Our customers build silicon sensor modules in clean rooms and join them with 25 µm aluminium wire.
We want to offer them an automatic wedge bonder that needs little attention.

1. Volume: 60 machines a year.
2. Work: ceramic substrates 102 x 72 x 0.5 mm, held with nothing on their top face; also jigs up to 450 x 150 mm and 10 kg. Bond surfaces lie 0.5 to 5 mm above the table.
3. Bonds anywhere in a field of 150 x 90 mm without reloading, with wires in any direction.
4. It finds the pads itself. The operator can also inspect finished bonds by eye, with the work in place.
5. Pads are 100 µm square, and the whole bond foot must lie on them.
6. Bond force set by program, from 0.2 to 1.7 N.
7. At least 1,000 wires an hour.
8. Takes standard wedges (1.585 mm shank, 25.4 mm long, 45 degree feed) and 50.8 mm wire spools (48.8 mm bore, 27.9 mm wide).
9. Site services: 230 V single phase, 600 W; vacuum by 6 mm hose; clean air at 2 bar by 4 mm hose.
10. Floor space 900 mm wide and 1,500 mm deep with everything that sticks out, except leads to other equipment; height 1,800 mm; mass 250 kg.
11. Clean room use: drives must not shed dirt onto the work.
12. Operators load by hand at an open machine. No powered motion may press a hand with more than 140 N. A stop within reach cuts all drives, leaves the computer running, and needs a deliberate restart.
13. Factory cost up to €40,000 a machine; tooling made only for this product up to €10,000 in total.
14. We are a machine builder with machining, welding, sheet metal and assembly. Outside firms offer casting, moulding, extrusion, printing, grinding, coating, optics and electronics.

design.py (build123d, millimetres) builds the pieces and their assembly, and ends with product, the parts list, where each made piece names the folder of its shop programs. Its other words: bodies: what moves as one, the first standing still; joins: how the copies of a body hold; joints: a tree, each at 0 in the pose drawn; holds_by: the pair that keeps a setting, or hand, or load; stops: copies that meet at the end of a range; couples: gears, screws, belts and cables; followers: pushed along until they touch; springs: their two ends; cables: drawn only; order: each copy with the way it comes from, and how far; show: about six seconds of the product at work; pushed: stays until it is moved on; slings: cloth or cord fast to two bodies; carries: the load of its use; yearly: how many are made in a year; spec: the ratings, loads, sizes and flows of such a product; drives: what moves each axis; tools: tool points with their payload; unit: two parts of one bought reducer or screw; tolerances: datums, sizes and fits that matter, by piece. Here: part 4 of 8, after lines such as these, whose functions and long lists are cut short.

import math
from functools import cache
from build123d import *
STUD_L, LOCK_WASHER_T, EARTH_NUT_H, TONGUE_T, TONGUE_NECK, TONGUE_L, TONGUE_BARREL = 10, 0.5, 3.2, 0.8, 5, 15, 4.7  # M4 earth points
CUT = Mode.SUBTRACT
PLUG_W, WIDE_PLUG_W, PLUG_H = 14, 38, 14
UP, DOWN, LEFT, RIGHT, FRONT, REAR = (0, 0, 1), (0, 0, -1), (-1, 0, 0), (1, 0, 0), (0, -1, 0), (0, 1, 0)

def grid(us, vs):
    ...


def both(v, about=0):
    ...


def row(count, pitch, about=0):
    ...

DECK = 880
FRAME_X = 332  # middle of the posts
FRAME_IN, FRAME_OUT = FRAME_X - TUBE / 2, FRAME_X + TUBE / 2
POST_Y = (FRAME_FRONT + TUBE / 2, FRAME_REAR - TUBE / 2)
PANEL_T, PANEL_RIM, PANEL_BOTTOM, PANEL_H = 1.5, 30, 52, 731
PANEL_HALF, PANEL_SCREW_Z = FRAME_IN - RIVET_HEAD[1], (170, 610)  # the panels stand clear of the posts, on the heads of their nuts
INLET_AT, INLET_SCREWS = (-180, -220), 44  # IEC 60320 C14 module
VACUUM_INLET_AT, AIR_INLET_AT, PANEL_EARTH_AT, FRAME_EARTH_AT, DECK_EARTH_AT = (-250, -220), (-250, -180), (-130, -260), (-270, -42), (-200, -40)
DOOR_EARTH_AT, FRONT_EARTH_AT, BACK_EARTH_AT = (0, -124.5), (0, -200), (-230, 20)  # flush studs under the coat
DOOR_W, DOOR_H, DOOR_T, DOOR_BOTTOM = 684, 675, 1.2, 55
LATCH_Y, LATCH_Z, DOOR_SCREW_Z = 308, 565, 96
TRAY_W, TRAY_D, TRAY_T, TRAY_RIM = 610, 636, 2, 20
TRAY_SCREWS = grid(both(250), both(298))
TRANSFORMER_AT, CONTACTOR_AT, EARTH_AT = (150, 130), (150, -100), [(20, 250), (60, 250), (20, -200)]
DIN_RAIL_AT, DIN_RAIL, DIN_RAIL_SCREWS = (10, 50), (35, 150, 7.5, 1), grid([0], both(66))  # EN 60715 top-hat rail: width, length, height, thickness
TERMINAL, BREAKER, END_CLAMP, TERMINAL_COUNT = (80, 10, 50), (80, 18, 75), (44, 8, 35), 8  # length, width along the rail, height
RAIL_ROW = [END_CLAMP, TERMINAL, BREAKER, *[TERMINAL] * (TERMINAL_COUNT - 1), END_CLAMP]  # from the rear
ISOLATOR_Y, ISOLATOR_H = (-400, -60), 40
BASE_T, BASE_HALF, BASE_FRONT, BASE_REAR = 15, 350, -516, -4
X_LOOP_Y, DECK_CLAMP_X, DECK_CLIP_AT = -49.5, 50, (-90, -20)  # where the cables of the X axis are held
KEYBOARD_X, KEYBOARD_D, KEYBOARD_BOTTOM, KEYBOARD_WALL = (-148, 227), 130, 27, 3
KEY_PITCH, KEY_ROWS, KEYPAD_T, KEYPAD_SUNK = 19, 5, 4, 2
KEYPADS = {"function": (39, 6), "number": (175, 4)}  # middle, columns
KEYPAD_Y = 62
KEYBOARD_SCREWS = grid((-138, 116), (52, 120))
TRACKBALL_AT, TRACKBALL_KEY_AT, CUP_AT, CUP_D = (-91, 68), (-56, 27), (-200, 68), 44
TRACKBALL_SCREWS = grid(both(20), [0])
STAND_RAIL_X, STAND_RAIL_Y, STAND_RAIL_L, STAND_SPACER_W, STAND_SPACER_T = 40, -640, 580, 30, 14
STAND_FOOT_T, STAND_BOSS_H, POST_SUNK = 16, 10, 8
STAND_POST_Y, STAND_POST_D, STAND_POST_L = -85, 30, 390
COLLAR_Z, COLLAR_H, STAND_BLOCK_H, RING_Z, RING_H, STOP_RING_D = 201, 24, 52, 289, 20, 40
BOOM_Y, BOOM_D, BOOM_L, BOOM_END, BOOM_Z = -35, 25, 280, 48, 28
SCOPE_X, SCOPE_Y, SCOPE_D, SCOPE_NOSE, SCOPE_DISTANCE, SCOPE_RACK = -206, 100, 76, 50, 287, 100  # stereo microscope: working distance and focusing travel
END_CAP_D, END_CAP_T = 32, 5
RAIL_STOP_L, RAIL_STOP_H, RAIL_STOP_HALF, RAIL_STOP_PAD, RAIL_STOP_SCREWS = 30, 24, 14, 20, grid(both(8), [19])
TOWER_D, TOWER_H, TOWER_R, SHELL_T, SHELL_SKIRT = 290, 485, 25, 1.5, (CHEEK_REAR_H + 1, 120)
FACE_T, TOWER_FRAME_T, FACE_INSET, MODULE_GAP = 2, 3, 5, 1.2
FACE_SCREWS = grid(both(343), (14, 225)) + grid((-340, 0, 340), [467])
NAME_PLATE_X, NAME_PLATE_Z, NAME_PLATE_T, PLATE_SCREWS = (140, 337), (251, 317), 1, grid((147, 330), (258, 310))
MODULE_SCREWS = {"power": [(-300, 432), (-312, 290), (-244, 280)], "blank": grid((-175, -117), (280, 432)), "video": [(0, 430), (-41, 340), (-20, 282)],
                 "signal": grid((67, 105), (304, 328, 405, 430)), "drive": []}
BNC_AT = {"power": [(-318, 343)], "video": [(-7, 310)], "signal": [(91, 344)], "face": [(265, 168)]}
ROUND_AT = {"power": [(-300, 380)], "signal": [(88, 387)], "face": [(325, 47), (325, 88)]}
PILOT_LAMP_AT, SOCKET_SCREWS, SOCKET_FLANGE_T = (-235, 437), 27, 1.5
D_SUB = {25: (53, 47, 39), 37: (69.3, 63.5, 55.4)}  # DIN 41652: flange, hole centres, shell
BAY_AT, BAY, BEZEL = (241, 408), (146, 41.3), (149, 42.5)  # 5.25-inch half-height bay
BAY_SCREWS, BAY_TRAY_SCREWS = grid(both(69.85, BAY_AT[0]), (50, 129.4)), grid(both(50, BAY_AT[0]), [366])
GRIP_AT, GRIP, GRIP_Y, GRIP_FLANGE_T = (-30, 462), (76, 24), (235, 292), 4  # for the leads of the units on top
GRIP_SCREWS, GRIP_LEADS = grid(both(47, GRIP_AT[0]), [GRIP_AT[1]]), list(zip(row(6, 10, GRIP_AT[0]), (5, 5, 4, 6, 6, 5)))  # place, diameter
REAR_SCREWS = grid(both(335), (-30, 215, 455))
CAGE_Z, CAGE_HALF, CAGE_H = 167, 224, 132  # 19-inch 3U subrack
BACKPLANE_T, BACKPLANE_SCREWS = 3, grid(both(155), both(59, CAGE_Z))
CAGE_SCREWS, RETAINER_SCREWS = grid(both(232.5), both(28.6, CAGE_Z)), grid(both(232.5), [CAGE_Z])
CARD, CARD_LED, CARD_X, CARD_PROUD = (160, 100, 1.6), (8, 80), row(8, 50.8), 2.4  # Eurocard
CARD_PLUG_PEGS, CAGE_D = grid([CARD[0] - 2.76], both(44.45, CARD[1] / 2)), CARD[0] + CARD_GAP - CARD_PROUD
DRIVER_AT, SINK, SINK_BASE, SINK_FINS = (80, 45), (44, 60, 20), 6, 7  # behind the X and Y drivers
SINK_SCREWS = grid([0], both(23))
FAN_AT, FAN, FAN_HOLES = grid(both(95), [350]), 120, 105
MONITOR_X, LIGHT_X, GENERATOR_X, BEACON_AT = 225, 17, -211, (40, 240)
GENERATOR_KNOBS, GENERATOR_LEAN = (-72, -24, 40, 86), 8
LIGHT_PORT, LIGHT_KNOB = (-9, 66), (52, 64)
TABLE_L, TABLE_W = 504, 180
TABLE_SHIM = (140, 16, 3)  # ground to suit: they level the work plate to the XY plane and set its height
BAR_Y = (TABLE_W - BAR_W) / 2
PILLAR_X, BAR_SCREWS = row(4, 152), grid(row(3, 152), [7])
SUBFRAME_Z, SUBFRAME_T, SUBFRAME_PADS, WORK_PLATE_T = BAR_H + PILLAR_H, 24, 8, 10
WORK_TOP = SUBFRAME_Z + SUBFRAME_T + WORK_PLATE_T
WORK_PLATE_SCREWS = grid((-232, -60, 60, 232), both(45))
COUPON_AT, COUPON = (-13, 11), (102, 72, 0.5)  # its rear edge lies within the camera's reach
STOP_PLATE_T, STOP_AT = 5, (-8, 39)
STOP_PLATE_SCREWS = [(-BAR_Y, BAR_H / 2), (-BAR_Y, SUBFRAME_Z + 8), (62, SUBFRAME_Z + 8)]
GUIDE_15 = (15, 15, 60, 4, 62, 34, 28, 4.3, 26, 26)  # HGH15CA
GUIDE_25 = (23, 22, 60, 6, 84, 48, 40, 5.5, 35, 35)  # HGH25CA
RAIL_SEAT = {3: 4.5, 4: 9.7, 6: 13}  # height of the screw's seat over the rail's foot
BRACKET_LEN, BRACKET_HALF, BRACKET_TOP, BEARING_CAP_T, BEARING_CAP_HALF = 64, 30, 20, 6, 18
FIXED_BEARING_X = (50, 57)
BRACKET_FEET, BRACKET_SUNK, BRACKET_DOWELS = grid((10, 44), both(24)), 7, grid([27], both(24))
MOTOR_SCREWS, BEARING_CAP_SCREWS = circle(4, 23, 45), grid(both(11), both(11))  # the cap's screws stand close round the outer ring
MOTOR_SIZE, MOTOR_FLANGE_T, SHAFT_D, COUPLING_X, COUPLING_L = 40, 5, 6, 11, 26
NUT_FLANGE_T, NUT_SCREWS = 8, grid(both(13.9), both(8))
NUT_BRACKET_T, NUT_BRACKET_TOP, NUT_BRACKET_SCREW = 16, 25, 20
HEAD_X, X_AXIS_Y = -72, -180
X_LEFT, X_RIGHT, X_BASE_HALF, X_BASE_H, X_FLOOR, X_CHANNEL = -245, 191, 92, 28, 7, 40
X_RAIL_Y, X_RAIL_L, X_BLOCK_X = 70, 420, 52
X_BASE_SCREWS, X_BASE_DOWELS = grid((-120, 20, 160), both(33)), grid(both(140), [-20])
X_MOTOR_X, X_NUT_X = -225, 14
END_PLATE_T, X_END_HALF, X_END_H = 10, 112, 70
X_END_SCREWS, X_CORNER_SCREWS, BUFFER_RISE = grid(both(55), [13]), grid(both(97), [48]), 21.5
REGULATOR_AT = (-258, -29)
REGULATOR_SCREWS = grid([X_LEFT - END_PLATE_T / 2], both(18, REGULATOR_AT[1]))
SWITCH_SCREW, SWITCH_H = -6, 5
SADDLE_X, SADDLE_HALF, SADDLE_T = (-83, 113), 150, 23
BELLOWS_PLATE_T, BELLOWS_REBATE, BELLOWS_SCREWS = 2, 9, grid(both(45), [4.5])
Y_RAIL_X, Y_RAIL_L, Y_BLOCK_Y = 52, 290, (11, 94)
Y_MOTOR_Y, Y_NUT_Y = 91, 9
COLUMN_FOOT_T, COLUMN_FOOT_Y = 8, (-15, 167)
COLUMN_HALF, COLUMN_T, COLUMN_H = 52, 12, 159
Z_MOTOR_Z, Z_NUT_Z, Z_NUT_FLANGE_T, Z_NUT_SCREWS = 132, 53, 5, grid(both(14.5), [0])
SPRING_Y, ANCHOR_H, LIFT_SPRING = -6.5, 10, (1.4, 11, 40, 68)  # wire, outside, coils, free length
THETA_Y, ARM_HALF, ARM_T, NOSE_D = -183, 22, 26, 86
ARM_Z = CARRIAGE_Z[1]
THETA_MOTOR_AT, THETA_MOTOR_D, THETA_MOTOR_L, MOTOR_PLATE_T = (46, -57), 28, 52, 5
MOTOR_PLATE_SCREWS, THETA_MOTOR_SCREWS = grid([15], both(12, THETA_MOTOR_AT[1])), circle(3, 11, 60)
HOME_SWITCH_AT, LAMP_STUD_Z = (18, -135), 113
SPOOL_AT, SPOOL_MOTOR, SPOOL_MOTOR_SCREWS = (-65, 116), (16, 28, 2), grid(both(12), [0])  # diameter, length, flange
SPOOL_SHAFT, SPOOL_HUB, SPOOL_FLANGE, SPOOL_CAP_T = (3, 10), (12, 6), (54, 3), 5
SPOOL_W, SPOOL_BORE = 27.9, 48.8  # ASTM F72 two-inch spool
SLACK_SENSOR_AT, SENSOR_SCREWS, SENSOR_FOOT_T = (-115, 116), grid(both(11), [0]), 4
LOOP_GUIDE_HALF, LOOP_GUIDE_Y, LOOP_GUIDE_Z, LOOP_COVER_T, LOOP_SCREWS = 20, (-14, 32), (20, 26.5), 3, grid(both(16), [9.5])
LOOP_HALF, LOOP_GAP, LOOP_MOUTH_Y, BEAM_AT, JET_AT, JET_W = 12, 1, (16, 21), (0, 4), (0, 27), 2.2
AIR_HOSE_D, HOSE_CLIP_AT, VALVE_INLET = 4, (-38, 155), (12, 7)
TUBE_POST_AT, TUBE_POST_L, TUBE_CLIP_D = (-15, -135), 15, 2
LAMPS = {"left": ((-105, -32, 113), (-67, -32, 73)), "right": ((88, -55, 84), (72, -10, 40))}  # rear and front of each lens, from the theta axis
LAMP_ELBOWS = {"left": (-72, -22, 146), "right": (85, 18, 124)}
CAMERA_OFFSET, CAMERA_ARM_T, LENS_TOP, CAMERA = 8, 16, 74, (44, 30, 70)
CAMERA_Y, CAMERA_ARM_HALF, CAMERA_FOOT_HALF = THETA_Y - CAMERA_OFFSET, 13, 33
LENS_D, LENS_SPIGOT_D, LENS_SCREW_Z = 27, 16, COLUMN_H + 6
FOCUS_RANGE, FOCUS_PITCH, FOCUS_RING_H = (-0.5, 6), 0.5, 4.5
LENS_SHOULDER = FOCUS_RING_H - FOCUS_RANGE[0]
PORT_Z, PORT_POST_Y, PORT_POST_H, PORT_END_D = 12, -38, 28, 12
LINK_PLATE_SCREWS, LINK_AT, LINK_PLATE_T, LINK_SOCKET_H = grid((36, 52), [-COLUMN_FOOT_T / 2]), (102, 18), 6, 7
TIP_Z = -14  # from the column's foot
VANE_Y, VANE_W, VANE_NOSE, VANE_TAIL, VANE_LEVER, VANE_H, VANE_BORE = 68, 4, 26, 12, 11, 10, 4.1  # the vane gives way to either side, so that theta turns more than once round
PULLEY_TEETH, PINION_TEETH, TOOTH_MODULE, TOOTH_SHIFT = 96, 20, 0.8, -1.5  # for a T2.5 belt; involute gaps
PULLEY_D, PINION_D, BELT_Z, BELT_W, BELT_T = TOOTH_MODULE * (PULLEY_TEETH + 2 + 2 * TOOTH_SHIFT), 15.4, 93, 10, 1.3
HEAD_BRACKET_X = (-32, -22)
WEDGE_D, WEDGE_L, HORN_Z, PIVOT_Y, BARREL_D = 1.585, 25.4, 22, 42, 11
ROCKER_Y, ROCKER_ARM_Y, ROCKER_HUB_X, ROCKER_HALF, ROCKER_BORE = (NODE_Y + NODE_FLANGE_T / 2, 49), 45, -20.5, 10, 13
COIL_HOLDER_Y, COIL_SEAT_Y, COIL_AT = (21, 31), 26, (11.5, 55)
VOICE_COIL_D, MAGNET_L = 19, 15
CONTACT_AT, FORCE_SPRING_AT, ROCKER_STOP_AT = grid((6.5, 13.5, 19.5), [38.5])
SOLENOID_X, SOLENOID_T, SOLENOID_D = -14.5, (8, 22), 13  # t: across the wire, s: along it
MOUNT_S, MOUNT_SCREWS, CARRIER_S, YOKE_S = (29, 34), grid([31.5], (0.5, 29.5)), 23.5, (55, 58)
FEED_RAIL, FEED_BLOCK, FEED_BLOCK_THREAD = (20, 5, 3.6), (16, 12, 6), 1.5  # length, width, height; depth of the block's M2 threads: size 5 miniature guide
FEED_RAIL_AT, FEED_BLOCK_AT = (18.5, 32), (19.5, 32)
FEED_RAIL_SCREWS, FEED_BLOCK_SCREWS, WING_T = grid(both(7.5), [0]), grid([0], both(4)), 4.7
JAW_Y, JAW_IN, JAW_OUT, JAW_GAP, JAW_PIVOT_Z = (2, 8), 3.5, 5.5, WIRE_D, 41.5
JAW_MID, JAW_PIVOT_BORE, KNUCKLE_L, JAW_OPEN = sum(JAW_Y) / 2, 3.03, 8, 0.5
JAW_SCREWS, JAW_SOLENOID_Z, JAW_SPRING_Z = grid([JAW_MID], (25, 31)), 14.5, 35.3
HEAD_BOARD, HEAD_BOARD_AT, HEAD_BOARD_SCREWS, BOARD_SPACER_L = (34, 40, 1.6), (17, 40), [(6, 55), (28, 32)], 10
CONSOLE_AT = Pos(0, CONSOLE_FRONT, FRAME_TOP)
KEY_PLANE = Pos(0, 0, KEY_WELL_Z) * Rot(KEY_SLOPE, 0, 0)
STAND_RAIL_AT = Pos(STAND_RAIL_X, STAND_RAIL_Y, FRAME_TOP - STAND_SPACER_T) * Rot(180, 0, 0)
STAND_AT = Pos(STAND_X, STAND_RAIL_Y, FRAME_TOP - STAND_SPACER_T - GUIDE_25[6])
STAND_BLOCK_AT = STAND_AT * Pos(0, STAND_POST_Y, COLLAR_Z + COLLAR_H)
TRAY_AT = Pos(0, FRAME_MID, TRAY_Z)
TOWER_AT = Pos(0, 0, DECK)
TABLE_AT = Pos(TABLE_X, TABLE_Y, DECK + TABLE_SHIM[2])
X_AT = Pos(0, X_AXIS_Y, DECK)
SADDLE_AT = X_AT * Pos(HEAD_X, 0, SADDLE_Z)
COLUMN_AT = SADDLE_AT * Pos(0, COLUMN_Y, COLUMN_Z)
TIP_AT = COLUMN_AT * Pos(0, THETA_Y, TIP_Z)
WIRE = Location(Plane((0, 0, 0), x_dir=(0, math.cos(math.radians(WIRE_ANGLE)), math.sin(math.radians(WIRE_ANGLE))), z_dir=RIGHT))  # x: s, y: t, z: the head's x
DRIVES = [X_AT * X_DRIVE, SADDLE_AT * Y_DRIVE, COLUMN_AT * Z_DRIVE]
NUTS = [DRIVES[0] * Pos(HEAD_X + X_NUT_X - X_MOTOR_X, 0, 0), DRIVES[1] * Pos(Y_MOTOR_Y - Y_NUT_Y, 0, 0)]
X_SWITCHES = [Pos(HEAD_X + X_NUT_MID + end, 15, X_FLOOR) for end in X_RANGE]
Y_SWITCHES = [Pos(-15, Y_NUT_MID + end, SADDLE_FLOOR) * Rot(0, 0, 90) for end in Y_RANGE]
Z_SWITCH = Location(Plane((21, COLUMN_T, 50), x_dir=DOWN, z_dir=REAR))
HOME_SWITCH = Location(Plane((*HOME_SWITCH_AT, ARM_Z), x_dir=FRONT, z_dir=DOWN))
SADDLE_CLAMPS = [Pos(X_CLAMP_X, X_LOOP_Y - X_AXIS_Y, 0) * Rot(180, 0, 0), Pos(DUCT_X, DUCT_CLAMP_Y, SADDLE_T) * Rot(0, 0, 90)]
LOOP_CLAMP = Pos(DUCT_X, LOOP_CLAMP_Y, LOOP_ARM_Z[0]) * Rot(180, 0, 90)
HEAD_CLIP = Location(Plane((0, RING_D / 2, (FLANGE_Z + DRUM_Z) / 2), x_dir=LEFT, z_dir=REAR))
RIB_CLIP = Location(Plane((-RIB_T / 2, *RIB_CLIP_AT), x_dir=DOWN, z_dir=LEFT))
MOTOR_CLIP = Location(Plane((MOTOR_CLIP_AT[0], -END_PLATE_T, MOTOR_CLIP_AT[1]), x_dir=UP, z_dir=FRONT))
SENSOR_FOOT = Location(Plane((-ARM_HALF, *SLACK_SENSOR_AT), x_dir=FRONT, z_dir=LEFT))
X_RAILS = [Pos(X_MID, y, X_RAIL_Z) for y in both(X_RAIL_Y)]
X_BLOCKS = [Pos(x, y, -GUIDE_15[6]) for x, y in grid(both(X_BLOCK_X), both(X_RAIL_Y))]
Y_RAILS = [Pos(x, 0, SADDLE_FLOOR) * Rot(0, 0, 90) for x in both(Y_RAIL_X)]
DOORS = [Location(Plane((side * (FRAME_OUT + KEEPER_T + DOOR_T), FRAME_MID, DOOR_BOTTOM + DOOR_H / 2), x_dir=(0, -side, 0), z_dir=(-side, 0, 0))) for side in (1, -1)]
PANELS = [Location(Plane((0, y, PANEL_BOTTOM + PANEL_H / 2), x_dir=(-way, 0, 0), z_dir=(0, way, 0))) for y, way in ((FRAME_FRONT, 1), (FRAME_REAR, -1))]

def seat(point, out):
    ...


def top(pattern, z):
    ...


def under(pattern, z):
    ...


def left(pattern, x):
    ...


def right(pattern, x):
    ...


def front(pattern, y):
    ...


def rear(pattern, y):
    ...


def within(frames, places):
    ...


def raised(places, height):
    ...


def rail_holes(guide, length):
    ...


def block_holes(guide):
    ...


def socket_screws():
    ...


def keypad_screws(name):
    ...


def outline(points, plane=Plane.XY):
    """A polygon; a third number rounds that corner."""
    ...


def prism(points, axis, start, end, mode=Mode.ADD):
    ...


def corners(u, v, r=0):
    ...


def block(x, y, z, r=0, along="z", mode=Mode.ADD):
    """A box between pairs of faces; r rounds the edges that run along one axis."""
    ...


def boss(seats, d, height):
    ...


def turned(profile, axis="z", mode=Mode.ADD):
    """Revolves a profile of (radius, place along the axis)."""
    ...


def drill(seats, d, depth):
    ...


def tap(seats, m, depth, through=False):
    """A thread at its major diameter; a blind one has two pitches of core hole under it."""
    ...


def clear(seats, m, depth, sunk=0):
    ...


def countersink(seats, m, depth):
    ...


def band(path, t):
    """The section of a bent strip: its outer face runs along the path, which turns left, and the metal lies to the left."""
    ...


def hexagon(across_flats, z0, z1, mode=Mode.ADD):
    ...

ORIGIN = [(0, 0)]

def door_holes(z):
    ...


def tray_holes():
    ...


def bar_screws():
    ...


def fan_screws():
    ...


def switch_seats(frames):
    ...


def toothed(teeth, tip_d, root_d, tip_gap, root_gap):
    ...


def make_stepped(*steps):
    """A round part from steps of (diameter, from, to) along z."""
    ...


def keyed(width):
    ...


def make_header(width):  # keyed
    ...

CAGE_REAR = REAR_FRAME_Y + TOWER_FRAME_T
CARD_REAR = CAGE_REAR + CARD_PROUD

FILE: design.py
@cache
def make_fan():
    with BuildPart() as fan:
        block(both(FAN / 2), both(FAN / 2), (0, 25), 6)
        drill(under(ORIGIN, 0), FAN - 4, 25)
        boss(top(ORIGIN, 0), 44, 24)
        for turn in range(0, 360, 45):
            with Locations(Rot(0, 0, turn) * Pos(39.5, 0, 12)):
                Box(39, 20, 1.2, rotation=(50, 0, 0))
        drill(under(grid(both(FAN_HOLES / 2), both(FAN_HOLES / 2)), 0), 4, 10)
    return fan.part


SCREEN_Z = 136


@cache
def make_monitor():
    with BuildPart() as monitor:
        block(both(111), (0, 28), (4, 234), 5, "y")
        block(both(109.5), (28, 278), (5, 235), 4, "y")
        loft([outline(corners(both(w), both(h, SCREEN_Z), r), Plane.XZ.offset(-y)) for w, h, r, y in ((102, 77, 4, 0), (96, 71, 20, 14))], mode=CUT)
        block(both(111), (0, 0.8), (42, 43), mode=CUT)
        block((67.5, 68.5), (0, 0.8), (4, 42), mode=CUT)  # edge of the flap
        block((74, 94), (-1.5, 0), (13, 28), 1.5, "y")
        boss(front(grid((76, 91), [36]), 0), 3, 0.8)  # lamps
        boss(left(grid([36], (37, 207)), -109.5) + right(grid([36], (37, 207)), 109.5), 7, 1.5)  # screws of the case
        for z in row(9, 12, 140):
            block(both(70), (277, 278), both(2.5, z), mode=CUT)
        boss(top(grid(both(85), (30, 245)), 0), 20, 5.5)
    return monitor.part


@cache
def make_picture_tube():
    with BuildPart() as tube:
        block(both(95.8), (2, 14), both(70.8, SCREEN_Z), 20, "y")
        with Locations((0, 702, SCREEN_Z)):
            Sphere(700, mode=Mode.INTERSECT)
    return tube.part

@cache
def make_light_source():
    with BuildPart() as source:
        block(both(87), (0, 190), (8, 105), 6, "y")
        block(both(84), (0, 1.5), (11, 102), 4, "y", CUT)
        boss(top(grid(both(68), (18, 170)), 0), 18, 8)
        boss(top([(-20, 70)], 105), 78, 30)
        boss(top([(-20, 70)], 135), 66, 3)
        boss(front([LIGHT_PORT], 1.5), 32, 18)
        drill(front([LIGHT_PORT], -16.5), 15, 14)
        with Locations(*[Pos(LIGHT_KNOB[0], 1.5, LIGHT_KNOB[1]) * Rot(0, turn, 0) * Pos(0, 0, 18) for turn in range(0, 91, 30)]):
            Box(0.8, 0.6, 6, mode=CUT)  # ticks
    return source.part


@cache
def make_knob(d, height, brake=False):
    with BuildPart() as knob:
        turned([(0, 0), (d / 2, 0), (d / 2, 2), (0.42 * d, 3), (0.38 * d, height, 1), (0, height)])
        if brake:
            block((0, d / 2 + 4), (1, 5), (1, 6))
    return knob.part


@cache
def make_square_switch():
    with BuildPart() as switch:
        block(both(10), both(10), (0, 2), 1)
        block(both(7.5), both(7.5), (2, 5), 1)
    return switch.part


GENERATOR_FACE = Pos(0, 0, 20) * Rot(90 - GENERATOR_LEAN, 0, 0)


@cache
def make_generator():
    with BuildPart() as generator:
        prism([(0, 5), (230, 5, 3), (230, 76, 3), (56 * math.tan(math.radians(GENERATOR_LEAN)), 76, 2), (0, 20)], "x", -134, 134)
        boss(top(grid(both(112), (16, 210)), 0), 16, 5)
        boss(within(GENERATOR_FACE, top([(-47, 47), (63, 47), (7, 38)], 0)), 7, 3)
        boss(within(GENERATOR_FACE, top([(7, 13)], 0)), 11, 6)
        with BuildSketch(GENERATOR_FACE * Pos(0, 28, 0)):  # seam round the front panel
            RectangleRounded(258, 52, 2)
            RectangleRounded(256, 50, 1, mode=CUT)
        extrude(amount=-0.8, mode=CUT)
        for x in both(134):
            block(both(0.8, x), (0, 230), (19.5, 20.5), mode=CUT)  # the halves of the case meet here
    return generator.part


@cache
def make_beacon_lens():
    with BuildPart() as lens:
        turned([(0, 147), (20, 147), (20, 190, 6), (0, 190)])
    return lens.part


# ================================================================ bought units: work table
@cache
def make_stop_mushroom():
    with BuildPart() as mushroom:
        turned([(0, 10), (13, 10), (14, 15), (20, 17), (20, 23, 2), (12, 27.5, 8), (0, 28.5)])
    return mushroom.part


@cache
def make_stop_contacts():
    with BuildPart() as contacts:
        block(both(20), both(15), (0, 44), 2)
        drill(under(ORIGIN, 0), 22, 13)
    return contacts.part


@cache
def make_coupon():
    with BuildPart() as coupon:
        block(both(COUPON[0] / 2), both(COUPON[1] / 2), (0, COUPON[2]))
    return coupon.part


@cache
def make_hose_fitting():
    with BuildPart() as fitting:
        hexagon(11, 0, 4)
        turned([(2, -7), (4, -7), (4, 0), (5, 0), (5, 14), (3, 14), (3, 4), (2, 4)])
        drill(top(ORIGIN, 14), 4, 21)
    return fitting.part


@cache
def make_regulator():
    x = REGULATOR_SCREWS[0][0] - REGULATOR_AT[0]
    with BuildPart() as regulator:
        block(both(23), both(23), (0, 44), 2)
        boss(front([(-3, 27)], -23) + rear([(-10, 32)], 23), 13, 12)  # outlet, inlet
        clear(top([(x, y - REGULATOR_AT[1]) for _, y in REGULATOR_SCREWS], 44), 4, 44, 10)
    return regulator.part


# ================================================================ bought units: axes
def rail_section(guide, play=0):
    w, h = guide[0] / 2 + play, guide[1]
    side = [(w, 0), (w, 0.45 * h + play), (w - 0.1 * h, 0.55 * h + play), (w - 0.1 * h, 0.7 * h - play), (w, 0.8 * h - play), (w, h + play)]
    return side + [(-y, z) for y, z in side[::-1]]


@cache
def make_rail(guide, length):
    h, m = guide[1], guide[3]
    with BuildPart() as rail:
        prism(rail_section(guide), "x", *both(length / 2))
        clear(top(rail_holes(guide, length), h), m, h, h - RAIL_SEAT[m])
    return rail.part


@cache
def make_rail_block(guide):
    m, length, width, height, gap = guide[3:8]
    with BuildPart() as carriage:
        block(both(0.34 * length), both(width / 2), (gap, height))
        block(both(length / 2), both(width / 2 - 0.5), (gap, height - 0.7))
        prism(rail_section(guide, 0.03), "x", *both(length / 2), CUT)
        drill(top(block_holes(guide), height), m, 1.5 * m - 0.3)
    return carriage.part


@cache
def make_servo(length):  # 40 mm frame; the encoder is its rear end
    half = MOTOR_SIZE / 2
    with BuildPart() as motor:
        block((-length, 0), both(half), both(half), 2, "x")
        for y, z in MOTOR_SCREWS:
            block((-length, -MOTOR_FLANGE_T), (0.78 * y, 2 * y), (0.78 * z, 2 * z), mode=CUT)
        boss(right(ORIGIN, 0), 30, 2.5)
        block((4 - length, 22 - length), (half, half + 8), both(8), 1, "y")  # socket
        clear(right(MOTOR_SCREWS, 0), 3, MOTOR_FLANGE_T)
        turned([(0, 6 - length), (3.03, 6 - length), (3.03, 24 - length), (11.3, 24 - length), (11.3, -9), (3.03, -9), (3.03, 2.5), (0, 2.5)], "x", CUT)
    return motor.part


@cache
def make_servo_rotor(length):
    r = SHAFT_D / 2
    with BuildPart() as rotor:
        turned([(0, 6.05 - length), (r, 6.05 - length), (r, 25 - length), (11, 25 - length), (11, -9.05), (r, -9.05), (r, 21), (0, 21)], "x")
    return rotor.part


@cache
def make_coupling():
    folds = [(r, 8 + k + u) for k in range(0, 10, 2) for r, u in ((7, 0), (7, 1), (9, 1), (9, 2))][:-1]
    with BuildPart() as coupling:
        turned([(SHAFT_D / 2, 0), (9.5, 0), (9.5, 8), *folds[:-1], (9.5, 17), (9.5, COUPLING_L), (SHAFT_D / 2, COUPLING_L)], "x")
    return coupling.part


@cache
def make_ball_screw(d, end, journal):  # ends machined by its maker
    far = [(4, end), (4, end + journal - 0.5), (3.5, end + journal), (0, end + journal)] if journal else [(0, end)]
    with BuildPart() as screw:
        turned([(0, 27), (SHAFT_D / 2, 27), (SHAFT_D / 2, 39), (4, 39), (4, BRACKET_LEN), (d / 2, BRACKET_LEN), (d / 2, end), *far], "x")
    return screw.part


@cache
def make_ball_nut(d):
    body, length, flange_d, flats, t, holes, m = {12: (22, 35, 42, 30, NUT_FLANGE_T, NUT_SCREWS, 4), 10: (19, 24, 38, 24, Z_NUT_FLANGE_T, Z_NUT_SCREWS, 3)}[d]
    with BuildPart() as nut:
        turned([(d / 2 + 0.03, 0), (flange_d / 2, 0), (flange_d / 2, t), (body / 2, t), (body / 2, length), (d / 2 + 0.03, length)], "x")
        block((0, length), both(flange_d), both(flats / 2), mode=Mode.INTERSECT)
        clear(left(holes, 0), m, t)
    return nut.part


@cache
def make_buffer(length):
    return make_stepped((5, -7, 0), (10, 0, length))


@cache
def make_limit_switch():
    with BuildPart() as switch:
        block(both(12), both(5), (0, SWITCH_H), 1)
        countersink(top([(SWITCH_SCREW, 0)], SWITCH_H), 3, SWITCH_H)
    return switch.part


@cache
def make_bellows(section, length, pleats):
    half, bottom, high, depth = section

    def arch(x, outside, inside):
        path = [(half - outside, bottom), (half - outside, high - outside), (outside - half, high - outside), (outside - half, bottom)]
        return outline(band(path, inside - outside), Plane.YZ.offset(x))

    with BuildPart() as bellows:
        places = [1.5 + k * (length - 3) / (2 * pleats) for k in range(2 * pleats + 1)]
        loft([arch(x, *((0, 0.8) if k % 2 else (depth - 0.8, depth))) for k, x in enumerate(places)], ruled=True)
        for x in (0, length - 1.5):
            extrude(arch(x, 0, depth), 1.5, dir=RIGHT)  # end frames
    return bellows.part


@cache
def make_link_socket():
    length, centres, shell = D_SUB[25]
    with BuildPart() as socket:
        block(both(length / 2), both(7), (0, 2), 1)
        block(both(shell / 2), both(8), (0, LINK_SOCKET_H), 2)
        prism(keyed(shell - 6), "z", LINK_SOCKET_H, LINK_SOCKET_H + 6)
        clear(top(grid(both(centres / 2), [0]), 2), 3, 2)
    return socket.part


@cache
def make_link_plug():
    shell = D_SUB[25][2]
    with BuildPart() as plug:
        block(both(shell / 2), both(8), (LINK_SOCKET_H, 22), 2)
        prism(keyed(shell - 6), "z", LINK_SOCKET_H, LINK_SOCKET_H + 6.5, CUT)
    return plug.part


@cache
def make_insert():
    with BuildPart() as insert:
        turned([(2, -8), (2.5, -8), (2.5, 0), (2, 0)])
    return insert.part


@cache
def make_spring_anchor():
    with BuildPart() as anchor:
        boss(under(ORIGIN, 0), 4, 7)
        hexagon(8, 0, 3)
        block(both(5), both(1), (3, ANCHOR_H))
        drill(front([(0, 6.5)], -1), 3, 2)
    return anchor.part


@cache
def make_theta_motor():
    r = THETA_MOTOR_D / 2
    with BuildPart() as motor:
        turned([(2.03, -2), (6.5, -2), (6.5, 0), (r, 0), (r, 40), (r - 2, 40), (r - 2, 42), (r + 1, 42), (r + 1, THETA_MOTOR_L), (0, THETA_MOTOR_L), (0, 50), (2.03, 50), (2.03, 36), (8.3, 36), (8.3, 8), (2.03, 8)])
        drill(under(THETA_MOTOR_SCREWS, 0), 3, 4.5)
        with Locations((0, 0, THETA_MOTOR_L)):
            add(make_header(PLUG_W))
    return motor.part


@cache
def make_theta_pinion():
    with BuildPart() as pinion:
        prism(toothed(PINION_TEETH, PINION_D, PINION_D - 2, 1.7, 0.9), "z", -0.2, BELT_W + 0.2)
        for d, z0, z1 in ((19, -1, -0.2), (19, BELT_W + 0.2, BELT_W + 1), (12, -8, -1)):
            boss(top(ORIGIN, z0), d, z1 - z0)
        drill(under(ORIGIN, -8), 4, 20)
        drill(right([(0, -4.5)], 6), 3, 6)
    return pinion.part


@cache
def make_theta_belt():
    centre = Vector(THETA_MOTOR_AT[0], THETA_MOTOR_AT[1] - THETA_Y)
    turn = math.degrees(math.acos((PULLEY_D - PINION_D) / 2 / centre.length))
    sides = [centre.normalized().rotate(Axis.Z, angle) for angle in (turn, -turn)]
    with BuildPart() as belt:
        for grow, mode in ((BELT_T, Mode.ADD), (0, CUT)):
            big, small = PULLEY_D / 2 + grow, PINION_D / 2 + grow
            with BuildSketch():
                with BuildLine():
                    ThreePointArc(sides[0] * big, centre.normalized() * -big, sides[1] * big)
                    Line(sides[1] * big, centre + sides[1] * small)
                    ThreePointArc(centre + sides[1] * small, centre + centre.normalized() * small, centre + sides[0] * small)
                    Line(centre + sides[0] * small, sides[0] * big)
                make_face()
            extrude(amount=BELT_W, dir=UP, mode=mode)
    return belt.part


@cache
def make_wire_spool():
    r = SPOOL_BORE / 2
    with BuildPart() as spool:
        turned([(r, 0), (28.5, 0), (28.5, 1), (25.6, 1), (25.6, SPOOL_W - 1), (28.5, SPOOL_W - 1), (28.5, SPOOL_W), (r, SPOOL_W)])
    return spool.part


@cache
def make_spool_motor():
    d, length, t = SPOOL_MOTOR
    with BuildPart() as motor:
        boss(under(ORIGIN, 0), d, length)
        block(both(16), both(d / 2 + 1), (0, t), 4)
        clear(top(SPOOL_MOTOR_SCREWS, t), 3, t)
        turned([(0, -12), (4.05, -12), (4.05, -6), (1.53, -6), (1.53, t), (0, t)], mode=CUT)
    return motor.part


@cache
def make_spool_shaft():
    (d, length), t = SPOOL_SHAFT, SPOOL_MOTOR[2]
    with BuildPart() as shaft:
        turned([(0, -11.95), (4, -11.95), (4, -6.05), (d / 2, -6.05), (d / 2, t + length), (0, t + length)])
        block(both(d), (d / 2 - 0.5, d), (t + 1, t + length), mode=CUT)  # flat for the set screw
    return shaft.part


@cache
def make_slack_sensor():
    """A light barrier; the loop guide stands in its fork."""
    with BuildPart() as sensor:
        block(both(15), both(6), (0, SENSOR_FOOT_T), 2)
        prism([(-24, 0), (10, 0), (10, 8), (-16, 8), (-16, 44), (10, 44), (10, 52), (-24, 52)], "x", -5, 5)
        clear(top(SENSOR_SCREWS, SENSOR_FOOT_T), 3, SENSOR_FOOT_T)
    return sensor.part


@cache
def make_air_valve():
    reach, z = VALVE_INLET
    with BuildPart() as valve:
        turned([(0, -4), (2.5, -4), (2.5, 0), (4.5, 0), (4.5, 13), (2, 13), (2, 15), (3.5, 15), (3.5, 18), (0, 18)])
        boss(right([(0, z)], 0), 8, reach)
        drill(right([(0, z)], reach), AIR_HOSE_D, 6)
        drill(right([(0, z)], reach), 2, reach)
        drill(under(ORIGIN, -4), 2.5, z + 5.5)
    return valve.part


@cache
def make_lens_tube():
    spigot, r = LENS_SPIGOT_D / 2, LENS_D / 2
    with BuildPart() as lens:
        turned([(0, -55), (6, -55), (6, -CAMERA_ARM_T - 4), (spigot, -CAMERA_ARM_T - 4), (spigot, LENS_SHOULDER), (r, LENS_SHOULDER), (r, LENS_TOP), (12.7, LENS_TOP), (12.7, LENS_TOP + 4), (0, LENS_TOP + 4)])  # C mount
        for d, y0, y1 in ((13, 0, 15), (22, 15, 66), (19, 66, 98), (PORT_END_D, 98, PORT_POST_Y + 6 - CAMERA_Y)):  # lamp for light along the axis
            boss(rear([(0, PORT_Z)], y0), d, y1 - y0)
    return lens.part


@cache
def make_focus_ring():
    r, inside, h = LENS_D / 2, LENS_SPIGOT_D / 2, FOCUS_RING_H
    with BuildPart() as ring:
        turned([(inside, 0), (r - 0.5, 0), (r, 0.5), (r, h - 0.5), (r - 0.5, h), (inside, h)])
    return ring.part


CAMERA_SOCKET_X = 13


@cache
def make_camera():
    w, d, h = CAMERA
    with BuildPart() as camera:
        block(both(w / 2), both(d / 2), (0, h), 3)
        block(both(12), (-d / 2, 0.4 - d / 2), (8, h - 8), mode=CUT)
        block((w / 2 - 0.4, w / 2), both(8), (22, h - 12), 2, "x", CUT)
        drill(under(ORIGIN, 0), 25.4, 5)
        boss(front(grid(both(15), (5, 25, 50, 62)), -d / 2), 3.5, 0.6)  # screws of the case
        boss(top([(CAMERA_SOCKET_X, 0), (-8, 0)], h), 9.6, 14)
    return camera.part


def lamp_place(name):
    back, nose = (Vector(p) for p in LAMPS[name])
    return Location(Plane(back, z_dir=nose - back))


@cache
def make_focusing_lens():
    with BuildPart() as lens:
        turned([(0, 0), (7, 0), (7, 22), (9, 24), (9, 56), (7.5, 56), (7.5, 54), (0, 54)])
    return lens.part


@cache
def make_lamp_arm(name):
    """Ball-jointed holder, as set, about the theta axis."""
    side = 1 if name == "right" else -1
    root, elbow, lamp = Vector(side * (NOSE_D / 2 + 16), 0, LAMP_STUD_Z), Vector(LAMP_ELBOWS[name]), lamp_place(name)
    ring = (lamp * Pos(0, 0, 14)).position
    with BuildPart() as arm:
        stud = [seat((side * NOSE_D / 2, 0, LAMP_STUD_Z), (side, 0, 0))]
        boss(within(stud, [Pos(0, 0, -7)]), 4, 7)
        boss(stud, 8, 14)
        for a, b in ((root, elbow), (elbow, ring)):
            boss([seat(a, b - a)], 13, (b - a).length)
        with Locations(root, elbow):
            Sphere(8)
        boss([lamp * Pos(0, 0, 6)], 21, 16)
        drill([lamp * Pos(0, 0, 22)], 14, 30)
    return arm.part


# ================================================================ bought units: bond head
@cache
def make_wedge():
    r = WEDGE_D / 2
    with BuildPart() as wedge:
        turned([(0, 0), (0.15, 0), (r, 3.5), (r, WEDGE_L), (0, WEDGE_L)])
    return wedge.part


@cache
def make_solenoid(d, length, nose, nose_l, bore_d):
    """Its threaded nose points down from z = 0."""
    with BuildPart() as case:
        turned([(bore_d / 2, -nose_l), (nose / 2, -nose_l), (nose / 2, 0), (d / 2, 0), (d / 2, length, 0.14 * d), (bore_d / 2, length)])
    return case.part


@cache
def make_plunger(d, start, end, disc, disc_z, m, both_ends=False):
    with BuildPart() as plunger:
        boss(top(ORIGIN, start), d, end - start)
        boss(top(ORIGIN, disc_z), disc, 1)
        drill(under(ORIGIN, start) + (top(ORIGIN, end) if both_ends else []), m, 5.5)
    return plunger.part


@cache
def make_coil_magnet():
    """The voice coil's pot, with its core and air gap."""
    r = VOICE_COIL_D / 2
    with BuildPart() as pot:
        turned([(0, 0), (r, 0), (r, MAGNET_L), (r - 1.2, MAGNET_L), (r - 1.2, 4), (4.7, 4), (4.7, MAGNET_L - 2), (0, MAGNET_L - 2)])
        drill(under(ORIGIN, 0), 3, 4)
    return pot.part


@cache
def make_coil_winding():
    end = ROCKER_ARM_Y - COIL_SEAT_Y
    with BuildPart() as coil:
        turned([(5.6, 7), (7.4, 7), (7.4, end - 2), (6, end), (0, end), (0, end - 5), (5.6, end - 5)])
        drill(top(ORIGIN, end), 2, 5)
    return coil.part


@cache
def make_feed_rail():
    length, width, height = FEED_RAIL
    with BuildPart() as rail:
        prism(rail_section((width, height)), "x", *both(length / 2))
        drill(under(FEED_RAIL_SCREWS, 0), 2, height)
    return rail.part


@cache
def make_feed_block():
    length, width, height = FEED_BLOCK
    with BuildPart() as carriage:
        block(both(length / 2), both(width / 2), (1.5, height))
        prism(rail_section(FEED_RAIL[1:], 0.01), "x", *both(length / 2), CUT)
        tap(top(FEED_BLOCK_SCREWS, height), 2, FEED_BLOCK_THREAD)
    return carriage.part


# ================================================================ where each copy stands
def upright(pattern, y=0):
    """On the tower's face, with the part's x pointing up."""
    return [TOWER_AT * Location(Plane((x, y, z), x_dir=UP, z_dir=FRONT)) for x, z in pattern]


def on_axis(frames, x, way=RIGHT):
    return within(frames, [seat((x, 0, 0), way)])


def tongues(land, height, *ways):
    """Ring tongues on top of each other, each pointing its own way."""
    return [Location(Plane(raised(land, height + k * TONGUE_T)[0].position, x_dir=to, z_dir=Plane(land).z_dir)) for k, to in enumerate(ways)]


def on_keypad(name):
    return CONSOLE_AT * KEY_PLANE * Pos(KEYPADS[name][0], KEYPAD_Y, -KEYPAD_SUNK)


ROOF_AT = TOWER_AT * Pos(0, 0, TOWER_H)
MONITOR_AT, LIGHT_AT, GENERATOR_AT = (ROOF_AT * Pos(x, y, 0) for x, y in ((MONITOR_X, 0), (LIGHT_X, 2), (GENERATOR_X, 2)))
INLET_PLACE = PANELS[1] * Pos(*INLET_AT, 0) * Rot(180, 0, 0)
DIN_RAIL_PLACE = TRAY_AT * Pos(*DIN_RAIL_AT, TRAY_T)
RAIL_PLACES = [DIN_RAIL_PLACE * Pos(0, sum(unit[1] for unit in RAIL_ROW[k + 1:]) / 2 - sum(unit[1] for unit in RAIL_ROW[:k]) / 2, 0) for k in range(len(RAIL_ROW))]
TERMINALS, BREAKERS, END_CLAMPS = ([at for at, unit in zip(RAIL_PLACES, RAIL_ROW) if unit == kind] for kind in (TERMINAL, BREAKER, END_CLAMP))
STOP_PLACE = TABLE_AT * seat((TABLE_L / 2 + STOP_PLATE_T, *STOP_AT), RIGHT)
SUBFRAME_AT = TABLE_AT * Pos(0, 0, SUBFRAME_Z)
RAIL_STOPS = [STAND_RAIL_AT * Pos(x, 0, GUIDE_25[1]) * Rot(0, 0, turn) for (x, _), turn in ((rail_holes(GUIDE_25, STAND_RAIL_L)[-1], 0), (rail_holes(GUIDE_25, STAND_RAIL_L)[0], 180))]
POST_TOP = STAND_AT * Pos(0, STAND_POST_Y, STAND_POST_L - POST_SUNK)
BOOM_ENDS = within(STAND_BLOCK_AT, right([(BOOM_Y, BOOM_Z)], BOOM_END) + left([(BOOM_Y, BOOM_Z)], BOOM_END - BOOM_L))
SCOPE_PIVOT = STAND_BLOCK_AT * Pos(SCOPE_X, BOOM_Y, BOOM_Z)
SIGHT = (TABLE_AT * Pos(*COUPON_AT, WORK_TOP + COUPON[2])).position - SCOPE_PIVOT.position  # the microscope is tilted onto the middle of the work, and racked into focus
SCOPE_TILT = round(math.degrees(math.acos(SCOPE_Y / math.hypot(SIGHT.Y, SIGHT.Z)) + math.atan(SIGHT.Z / SIGHT.Y)), 1)
SCOPE_RISE = round(SCOPE_DISTANCE + SCOPE_NOSE - math.sqrt(SIGHT.Y ** 2 + SIGHT.Z ** 2 - SCOPE_Y ** 2))
SCOPE_AT = SCOPE_PIVOT * Rot(SCOPE_TILT, 0, 0)
CARDS = [TOWER_AT * Location(Plane((x, CARD_REAR, CAGE_Z - CARD[1] / 2), x_dir=FRONT, z_dir=LEFT)) for x in CARD_X]
SINKS = within(CARDS[:2], [Pos(*DRIVER_AT, 0) * Rot(0, 180, 0)])
BNC_PLACES, ROUND_PLACES = upright(sum(BNC_AT.values(), [])), upright(ROUND_AT["power"] + ROUND_AT["signal"])
X_SCREW_END, Y_SCREW_END = X_RIGHT - X_MOTOR_X + 0.5, Y_MOTOR_Y + SADDLE_HALF + 0.5
FIXED_BEARINGS = [place for drive in DRIVES for x in FIXED_BEARING_X for place in on_axis(drive, x)]
END_BEARINGS = on_axis(DRIVES[0], X_SCREW_END) + on_axis(DRIVES[1], Y_SCREW_END)
SWITCHES = within(X_AT, X_SWITCHES) + within(SADDLE_AT, Y_SWITCHES) + within(COLUMN_AT, [Z_SWITCH, HOME_SWITCH])
THETA_MOTOR_PLACE = COLUMN_AT * Pos(*THETA_MOTOR_AT, ARM_Z)
PINION_PLACE = COLUMN_AT * Pos(*THETA_MOTOR_AT, TIP_Z + BELT_Z)
SPOOL_MOTOR_PLACE = COLUMN_AT * Location(Plane((-ARM_HALF, *SPOOL_AT), x_dir=FRONT, z_dir=LEFT))
SPOOL_PLACE = SPOOL_MOTOR_PLACE * Pos(0, 0, SPOOL_MOTOR[2] + 1)
NOSE_AT = COLUMN_AT * Pos(0, THETA_Y, 0)
VANE_AT = NOSE_AT * Pos(0, VANE_Y, ARM_Z - VANE_H)
LENS_AT = COLUMN_AT * Pos(0, CAMERA_Y, COLUMN_H + CAMERA_ARM_T)
FLAT_CLAMPS = [Pos(DECK_CLAMP_X, X_LOOP_Y, DECK), *within(SADDLE_AT, SADDLE_CLAMPS), COLUMN_AT * LOOP_CLAMP]
LEAD_CLIPS = [Pos(*DECK_CLIP_AT, DECK) * Rot(0, 0, 90), SADDLE_AT * Pos(0, SADDLE_HALF, 0) * Rot(0, 0, 180) * MOTOR_CLIP]
HARNESS_CLIPS = [COLUMN_AT * RIB_CLIP, TIP_AT * HEAD_CLIP]
TUBE_CLIP = COLUMN_AT * Pos(*TUBE_POST_AT, ARM_Z + ARM_T + TUBE_POST_L) * Rot(0, 0, -90)
LOOP_GUIDE_AT, HOSE_CLIP = COLUMN_AT * SENSOR_FOOT, COLUMN_AT * Pos(*HOSE_CLIP_AT, 0)
AIR_VALVE_AT = LOOP_GUIDE_AT * Pos(*JET_AT, LOOP_GUIDE_Z[0]) * Rot(0, 180, 0)
LINK_PLACE = COLUMN_AT * Location(Plane((LINK_AT[0], COLUMN_FOOT_Y[1], LINK_AT[1]), x_dir=RIGHT, z_dir=FRONT))
WIRE_AT, HORN_AT = TIP_AT * WIRE, TIP_AT * Pos(0, 0, HORN_Z)
EARTH_SEATS = [(at, TRAY_T) for at in within(TRAY_AT, under(EARTH_AT, 0))] + [(PANELS[1] * under([PANEL_EARTH_AT], 0)[0], PANEL_T), (TOWER_AT * rear([FRAME_EARTH_AT], CAGE_REAR)[0], TOWER_FRAME_T)]
EARTH_LANDS = [at * under(ORIGIN, -sheet)[0] for at, sheet in EARTH_SEATS]  # bare metal, masked from the coat
DECK_EARTH = under([DECK_EARTH_AT], DECK - BASE_T)
COVER_STUDS = [*within(DOORS, top([DOOR_EARTH_AT], 0)), *within(PANELS[0], top([FRONT_EARTH_AT], 0)), *within(TOWER_AT, front([BACK_EARTH_AT], TOWER_D))]
COVER_LANDS = [at * Pos(0, 0, sheet) for at, sheet in zip(COVER_STUDS, (DOOR_T, DOOR_T, PANEL_T, SHELL_T))]  # masked too
EARTH_WAYS = ([LEFT], [REAR, RIGHT, FRONT, (-1, -1, 0)], [RIGHT, LEFT, FRONT], [RIGHT], [RIGHT, UP], [RIGHT], [DOWN], [DOWN], [DOWN], [LEFT])  # tray, rear panel, tower, deck, doors, front panel, tower back
TONGUES = [tongues(land, LOCK_WASHER_T + (EARTH_NUT_H if land in EARTH_LANDS else 0), *ways) for land, ways in zip(EARTH_LANDS + DECK_EARTH + COVER_LANDS, EARTH_WAYS)]
PANEL_NUTS = left(grid(POST_Y, PANEL_SCREW_Z), FRAME_IN) + right(grid(POST_Y, PANEL_SCREW_Z), -FRAME_IN)
SOLENOIDS = within(WIRE_AT, right(grid(SOLENOID_T, [SOLENOID_X]), MOUNT_S[1]))
JAW_SOLENOID = TIP_AT * seat((-JAW_OUT, JAW_MID, JAW_SOLENOID_Z), LEFT)
FORCE_COIL = TIP_AT * rear([COIL_AT], COIL_SEAT_Y)[0]
FEED_RAIL_PLACE, FEED_BLOCK_PLACE = (WIRE_AT * Pos(*at, HEAD_BRACKET_X[1]) for at in (FEED_RAIL_AT, FEED_BLOCK_AT))
PIVOT_ENDS = within(TIP_AT, right([(PIVOT_Y, HORN_Z)], HEAD_BRACKET_X[0] - 1) + left([(PIVOT_Y, HORN_Z)], HEAD_BRACKET_X[1] + 1))
HEAD_BOARD_X = HEAD_BRACKET_X[0] - BOARD_SPACER_L
HEAD_SPRINGS = within(TIP_AT, rear([FORCE_SPRING_AT], ROCKER_Y[1]) + right([(JAW_MID, JAW_SPRING_Z)], JAW_OUT))
KNUCKLE_END = within(TIP_AT, rear([(0, JAW_PIVOT_Z)], JAW_MID + KNUCKLE_L))
X_BELLOWS_L = (HEAD_X + SADDLE_X[0] - X_LEFT, X_RIGHT - HEAD_X - SADDLE_X[1])
Y_BELLOWS_L = SADDLE_HALF + Y_BLOCK_Y[0] - GUIDE_15[4] / 2

HEAD_BOARD_PLACE = TIP_AT * Location(Plane((HEAD_BOARD_X, *HEAD_BOARD_AT), x_dir=FRONT, z_dir=LEFT))
CONTACT_NUT, *HEAD_NUTS = [TIP_AT * Location(Plane((x, COIL_HOLDER_Y[1], z), x_dir=UP, z_dir=REAR)) for x, z in (CONTACT_AT, FORCE_SPRING_AT, ROCKER_STOP_AT)]
HEAD_NUTS.append(TIP_AT * Location(Plane((-JAW_IN, JAW_MID, JAW_SPRING_Z), x_dir=REAR, z_dir=RIGHT)))
SCREWS = {
    "Door screw": ("ISO7380 M6x10", within(DOORS, under(door_holes(DOOR_SCREW_Z), 0))),
    "Panel screw": ("ISO7380 M6x12", left(grid(POST_Y, PANEL_SCREW_Z), PANEL_HALF - PANEL_T) + right(grid(POST_Y, PANEL_SCREW_Z), PANEL_T - PANEL_HALF)),
    "Inlet screw": ("ISO7380 M3x8", within(INLET_PLACE, top(grid(both(INLET_SCREWS / 2), [0]), 3))),
    "Tray screw": ("ISO7380 M5x10", within(TRAY_AT, top(TRAY_SCREWS, TRAY_T))),
    "Supply screw": ("ISO7380 M4x6", within(TRAY_AT, under(tray_holes(), 0))),
    "Transformer bolt": ("ISO4762 M8x16", within(TRAY_AT, under([TRANSFORMER_AT], 0))),
    "Earth stud": ("ISO7380 M4x16", [at for at, _ in EARTH_SEATS] + within(DIN_RAIL_PLACE, under(DIN_RAIL_SCREWS, -TRAY_T))),  # the last two hold the terminals' rail, which is their earth bar
    "Deck earth screw": ("ISO7380 M4x10", raised(DECK_EARTH, LOCK_WASHER_T + TONGUE_T)),
    "Isolator screw": ("ISO10642 M8x25", top(grid(both(FRAME_X), ISOLATOR_Y), DECK)),
    "Keyboard screw": ("ISO4762 M4x12", within(CONSOLE_AT, under(KEYBOARD_SCREWS + [(TRACKBALL_AT[0] + u, TRACKBALL_AT[1] + v) for u, v in TRACKBALL_SCREWS], 0))),
    "Keypad screw": ("ISO7380 M3x6", [place for name in KEYPADS for place in within(on_keypad(name), under(keypad_screws(name), -KEYBOARD_WALL))]),
    "Stand rail screw": ("ISO4762 M6x35", within(STAND_RAIL_AT, top(rail_holes(GUIDE_25, STAND_RAIL_L)[1:-1], RAIL_SEAT[6]))),
    "Rail stop screw": ("ISO4762 M6x60", raised(RAIL_STOPS, RAIL_STOP_H - 7)),
    "Button screw": ("ISO7380 M3x6", within(RAIL_STOPS, rear(RAIL_STOP_SCREWS, RAIL_STOP_HALF)) + within(X_AT, right(X_CORNER_SCREWS, X_RIGHT + END_PLATE_T)) + within(SINKS, under(SINK_SCREWS, -CARD[2]))),
    "Stand foot screw": ("ISO4762 M6x16", within(STAND_AT, under(block_holes(GUIDE_25), 7 - STAND_FOOT_T))),
    "Stand post screw": ("ISO10642 M8x20", within(STAND_AT, under([(0, STAND_POST_Y)], -STAND_FOOT_T))),
    "Collar screw": ("ISO4026 M5x8", within(STAND_AT, rear([(0, COLLAR_Z + COLLAR_H / 2)], STAND_POST_Y + STAND_POST_D / 2 + 8))),
    "Stop ring screw": ("ISO4026 M5x5", within(STAND_AT, rear([(0, RING_Z + RING_H / 2)], STAND_POST_Y + STAND_POST_D / 2 + 5))),
    "Boom screw": ("ISO4026 M6x12", within(STAND_BLOCK_AT, under([(-45, BOOM_Y)], BOOM_Z - BOOM_D / 2 - 12))),
    "End cap screw": ("ISO10642 M5x12", raised([POST_TOP] + BOOM_ENDS, END_CAP_T)),
    "Face screw": ("ISO7380 M6x10", within(TOWER_AT, front(FACE_SCREWS, 0))),
    "Module screw": ("ISO7380 M3x6", within(TOWER_AT, front(PLATE_SCREWS, -NAME_PLATE_T) + front(sum(MODULE_SCREWS.values(), []), 0))),
    "Drive tray screw": ("ISO7380 M5x10", within(TOWER_AT, front(BAY_TRAY_SCREWS, 0))),
    "Disk drive screw": ("ISO7380 M3x6", within(TOWER_AT, under(BAY_SCREWS, BAY_AT[1] - BAY[1] / 2 - 2))),
    "Socket screw": ("ISO7380 M3x8", within(TOWER_AT, front(socket_screws(), -SOCKET_FLANGE_T))),
    "Backplane screw": ("ISO7380 M3x10", within(TOWER_AT, front(BACKPLANE_SCREWS, CAGE_REAR - CAGE_D - BACKPLANE_T))),
    "Cage screw": ("ISO7380 M5x8", within(TOWER_AT, rear(CAGE_SCREWS, CAGE_REAR + 2.5))),
    "Retainer screw": ("ISO7380 M4x12", within(TOWER_AT, rear(RETAINER_SCREWS, CAGE_REAR + 5.5))),
    "Fan screw": ("ISO7380 M4x10", within(TOWER_AT, rear(fan_screws(), CAGE_REAR))),
    "Cord grip screw": ("ISO7380 M4x10", within(TOWER_AT, rear(GRIP_SCREWS, CAGE_REAR + GRIP_FLANGE_T))),
    "Back screw": ("ISO7380 M4x8", within(TOWER_AT, rear(REAR_SCREWS, TOWER_D))),
    "Table bar screw": ("ISO4762 M5x25", within(TABLE_AT, under(bar_screws(), -TABLE_SHIM[2] - BASE_T))),
    "Lower pillar screw": ("ISO4762 M6x16", within(TABLE_AT, under(grid(PILLAR_X, both(BAR_Y)), 7))),
    "Upper pillar screw": ("ISO4762 M6x20", within(SUBFRAME_AT, top(grid(PILLAR_X, both(BAR_Y)), SUBFRAME_T - 14))),
    "Work plate screw": ("ISO4762 M4x20", within(SUBFRAME_AT, under(WORK_PLATE_SCREWS, 9))),
    "Stop plate screw": ("ISO10642 M4x12", within(TABLE_AT, right(STOP_PLATE_SCREWS, TABLE_L / 2 + STOP_PLATE_T))),
    "Bracket screw": ("ISO4762 M4x40", within(DRIVES, top(BRACKET_FEET, BRACKET_TOP - BRACKET_SUNK))),
    "Bearing cap screw": ("ISO10642 M3x12", within(DRIVES, right(BEARING_CAP_SCREWS, BRACKET_LEN + BEARING_CAP_T))),
    "Motor screw": ("ISO4762 M3x10", within(DRIVES, left(MOTOR_SCREWS, -MOTOR_FLANGE_T))),
    "Ball nut screw": ("ISO4762 M4x16", within(NUTS, left(NUT_SCREWS, 0))),
    "Nut bracket screw": ("ISO4762 M5x20", within(NUTS, top(grid([NUT_FLANGE_T + NUT_BRACKET_T / 2], both(NUT_BRACKET_SCREW)), NUT_BRACKET_TOP + 12))),
    "Switch screw": ("ISO10642 M3x10", raised(switch_seats(SWITCHES), SWITCH_H)),
    "X base screw": ("ISO4762 M6x16", within(X_AT, top(X_BASE_SCREWS, X_FLOOR))),
    "X rail screw": ("ISO4762 M4x16", within(within(X_AT, X_RAILS), top(rail_holes(GUIDE_15, X_RAIL_L), RAIL_SEAT[4]))),
    "X block screw": ("ISO4762 M4x20", within(within(SADDLE_AT, X_BLOCKS), top(block_holes(GUIDE_15), GUIDE_15[6] + SADDLE_T - 8))),
    "X plate screw": ("ISO4762 M5x12", within(X_AT, right(X_END_SCREWS, X_RIGHT + END_PLATE_T - 6) + left(X_END_SCREWS, X_LEFT - END_PLATE_T + 6))),
    "Regulator screw": ("ISO4762 M4x40", within(X_AT, top(REGULATOR_SCREWS, X_END_H + 34))),
    "Bellows screw": ("ISO7380 M3x8", within(SADDLE_AT, left(BELLOWS_SCREWS, SADDLE_X[0]) + right(BELLOWS_SCREWS, SADDLE_X[1]))),
    "Y rail screw": ("ISO4762 M4x16", within(within(SADDLE_AT, Y_RAILS), top(rail_holes(GUIDE_15, Y_RAIL_L), RAIL_SEAT[4]))),
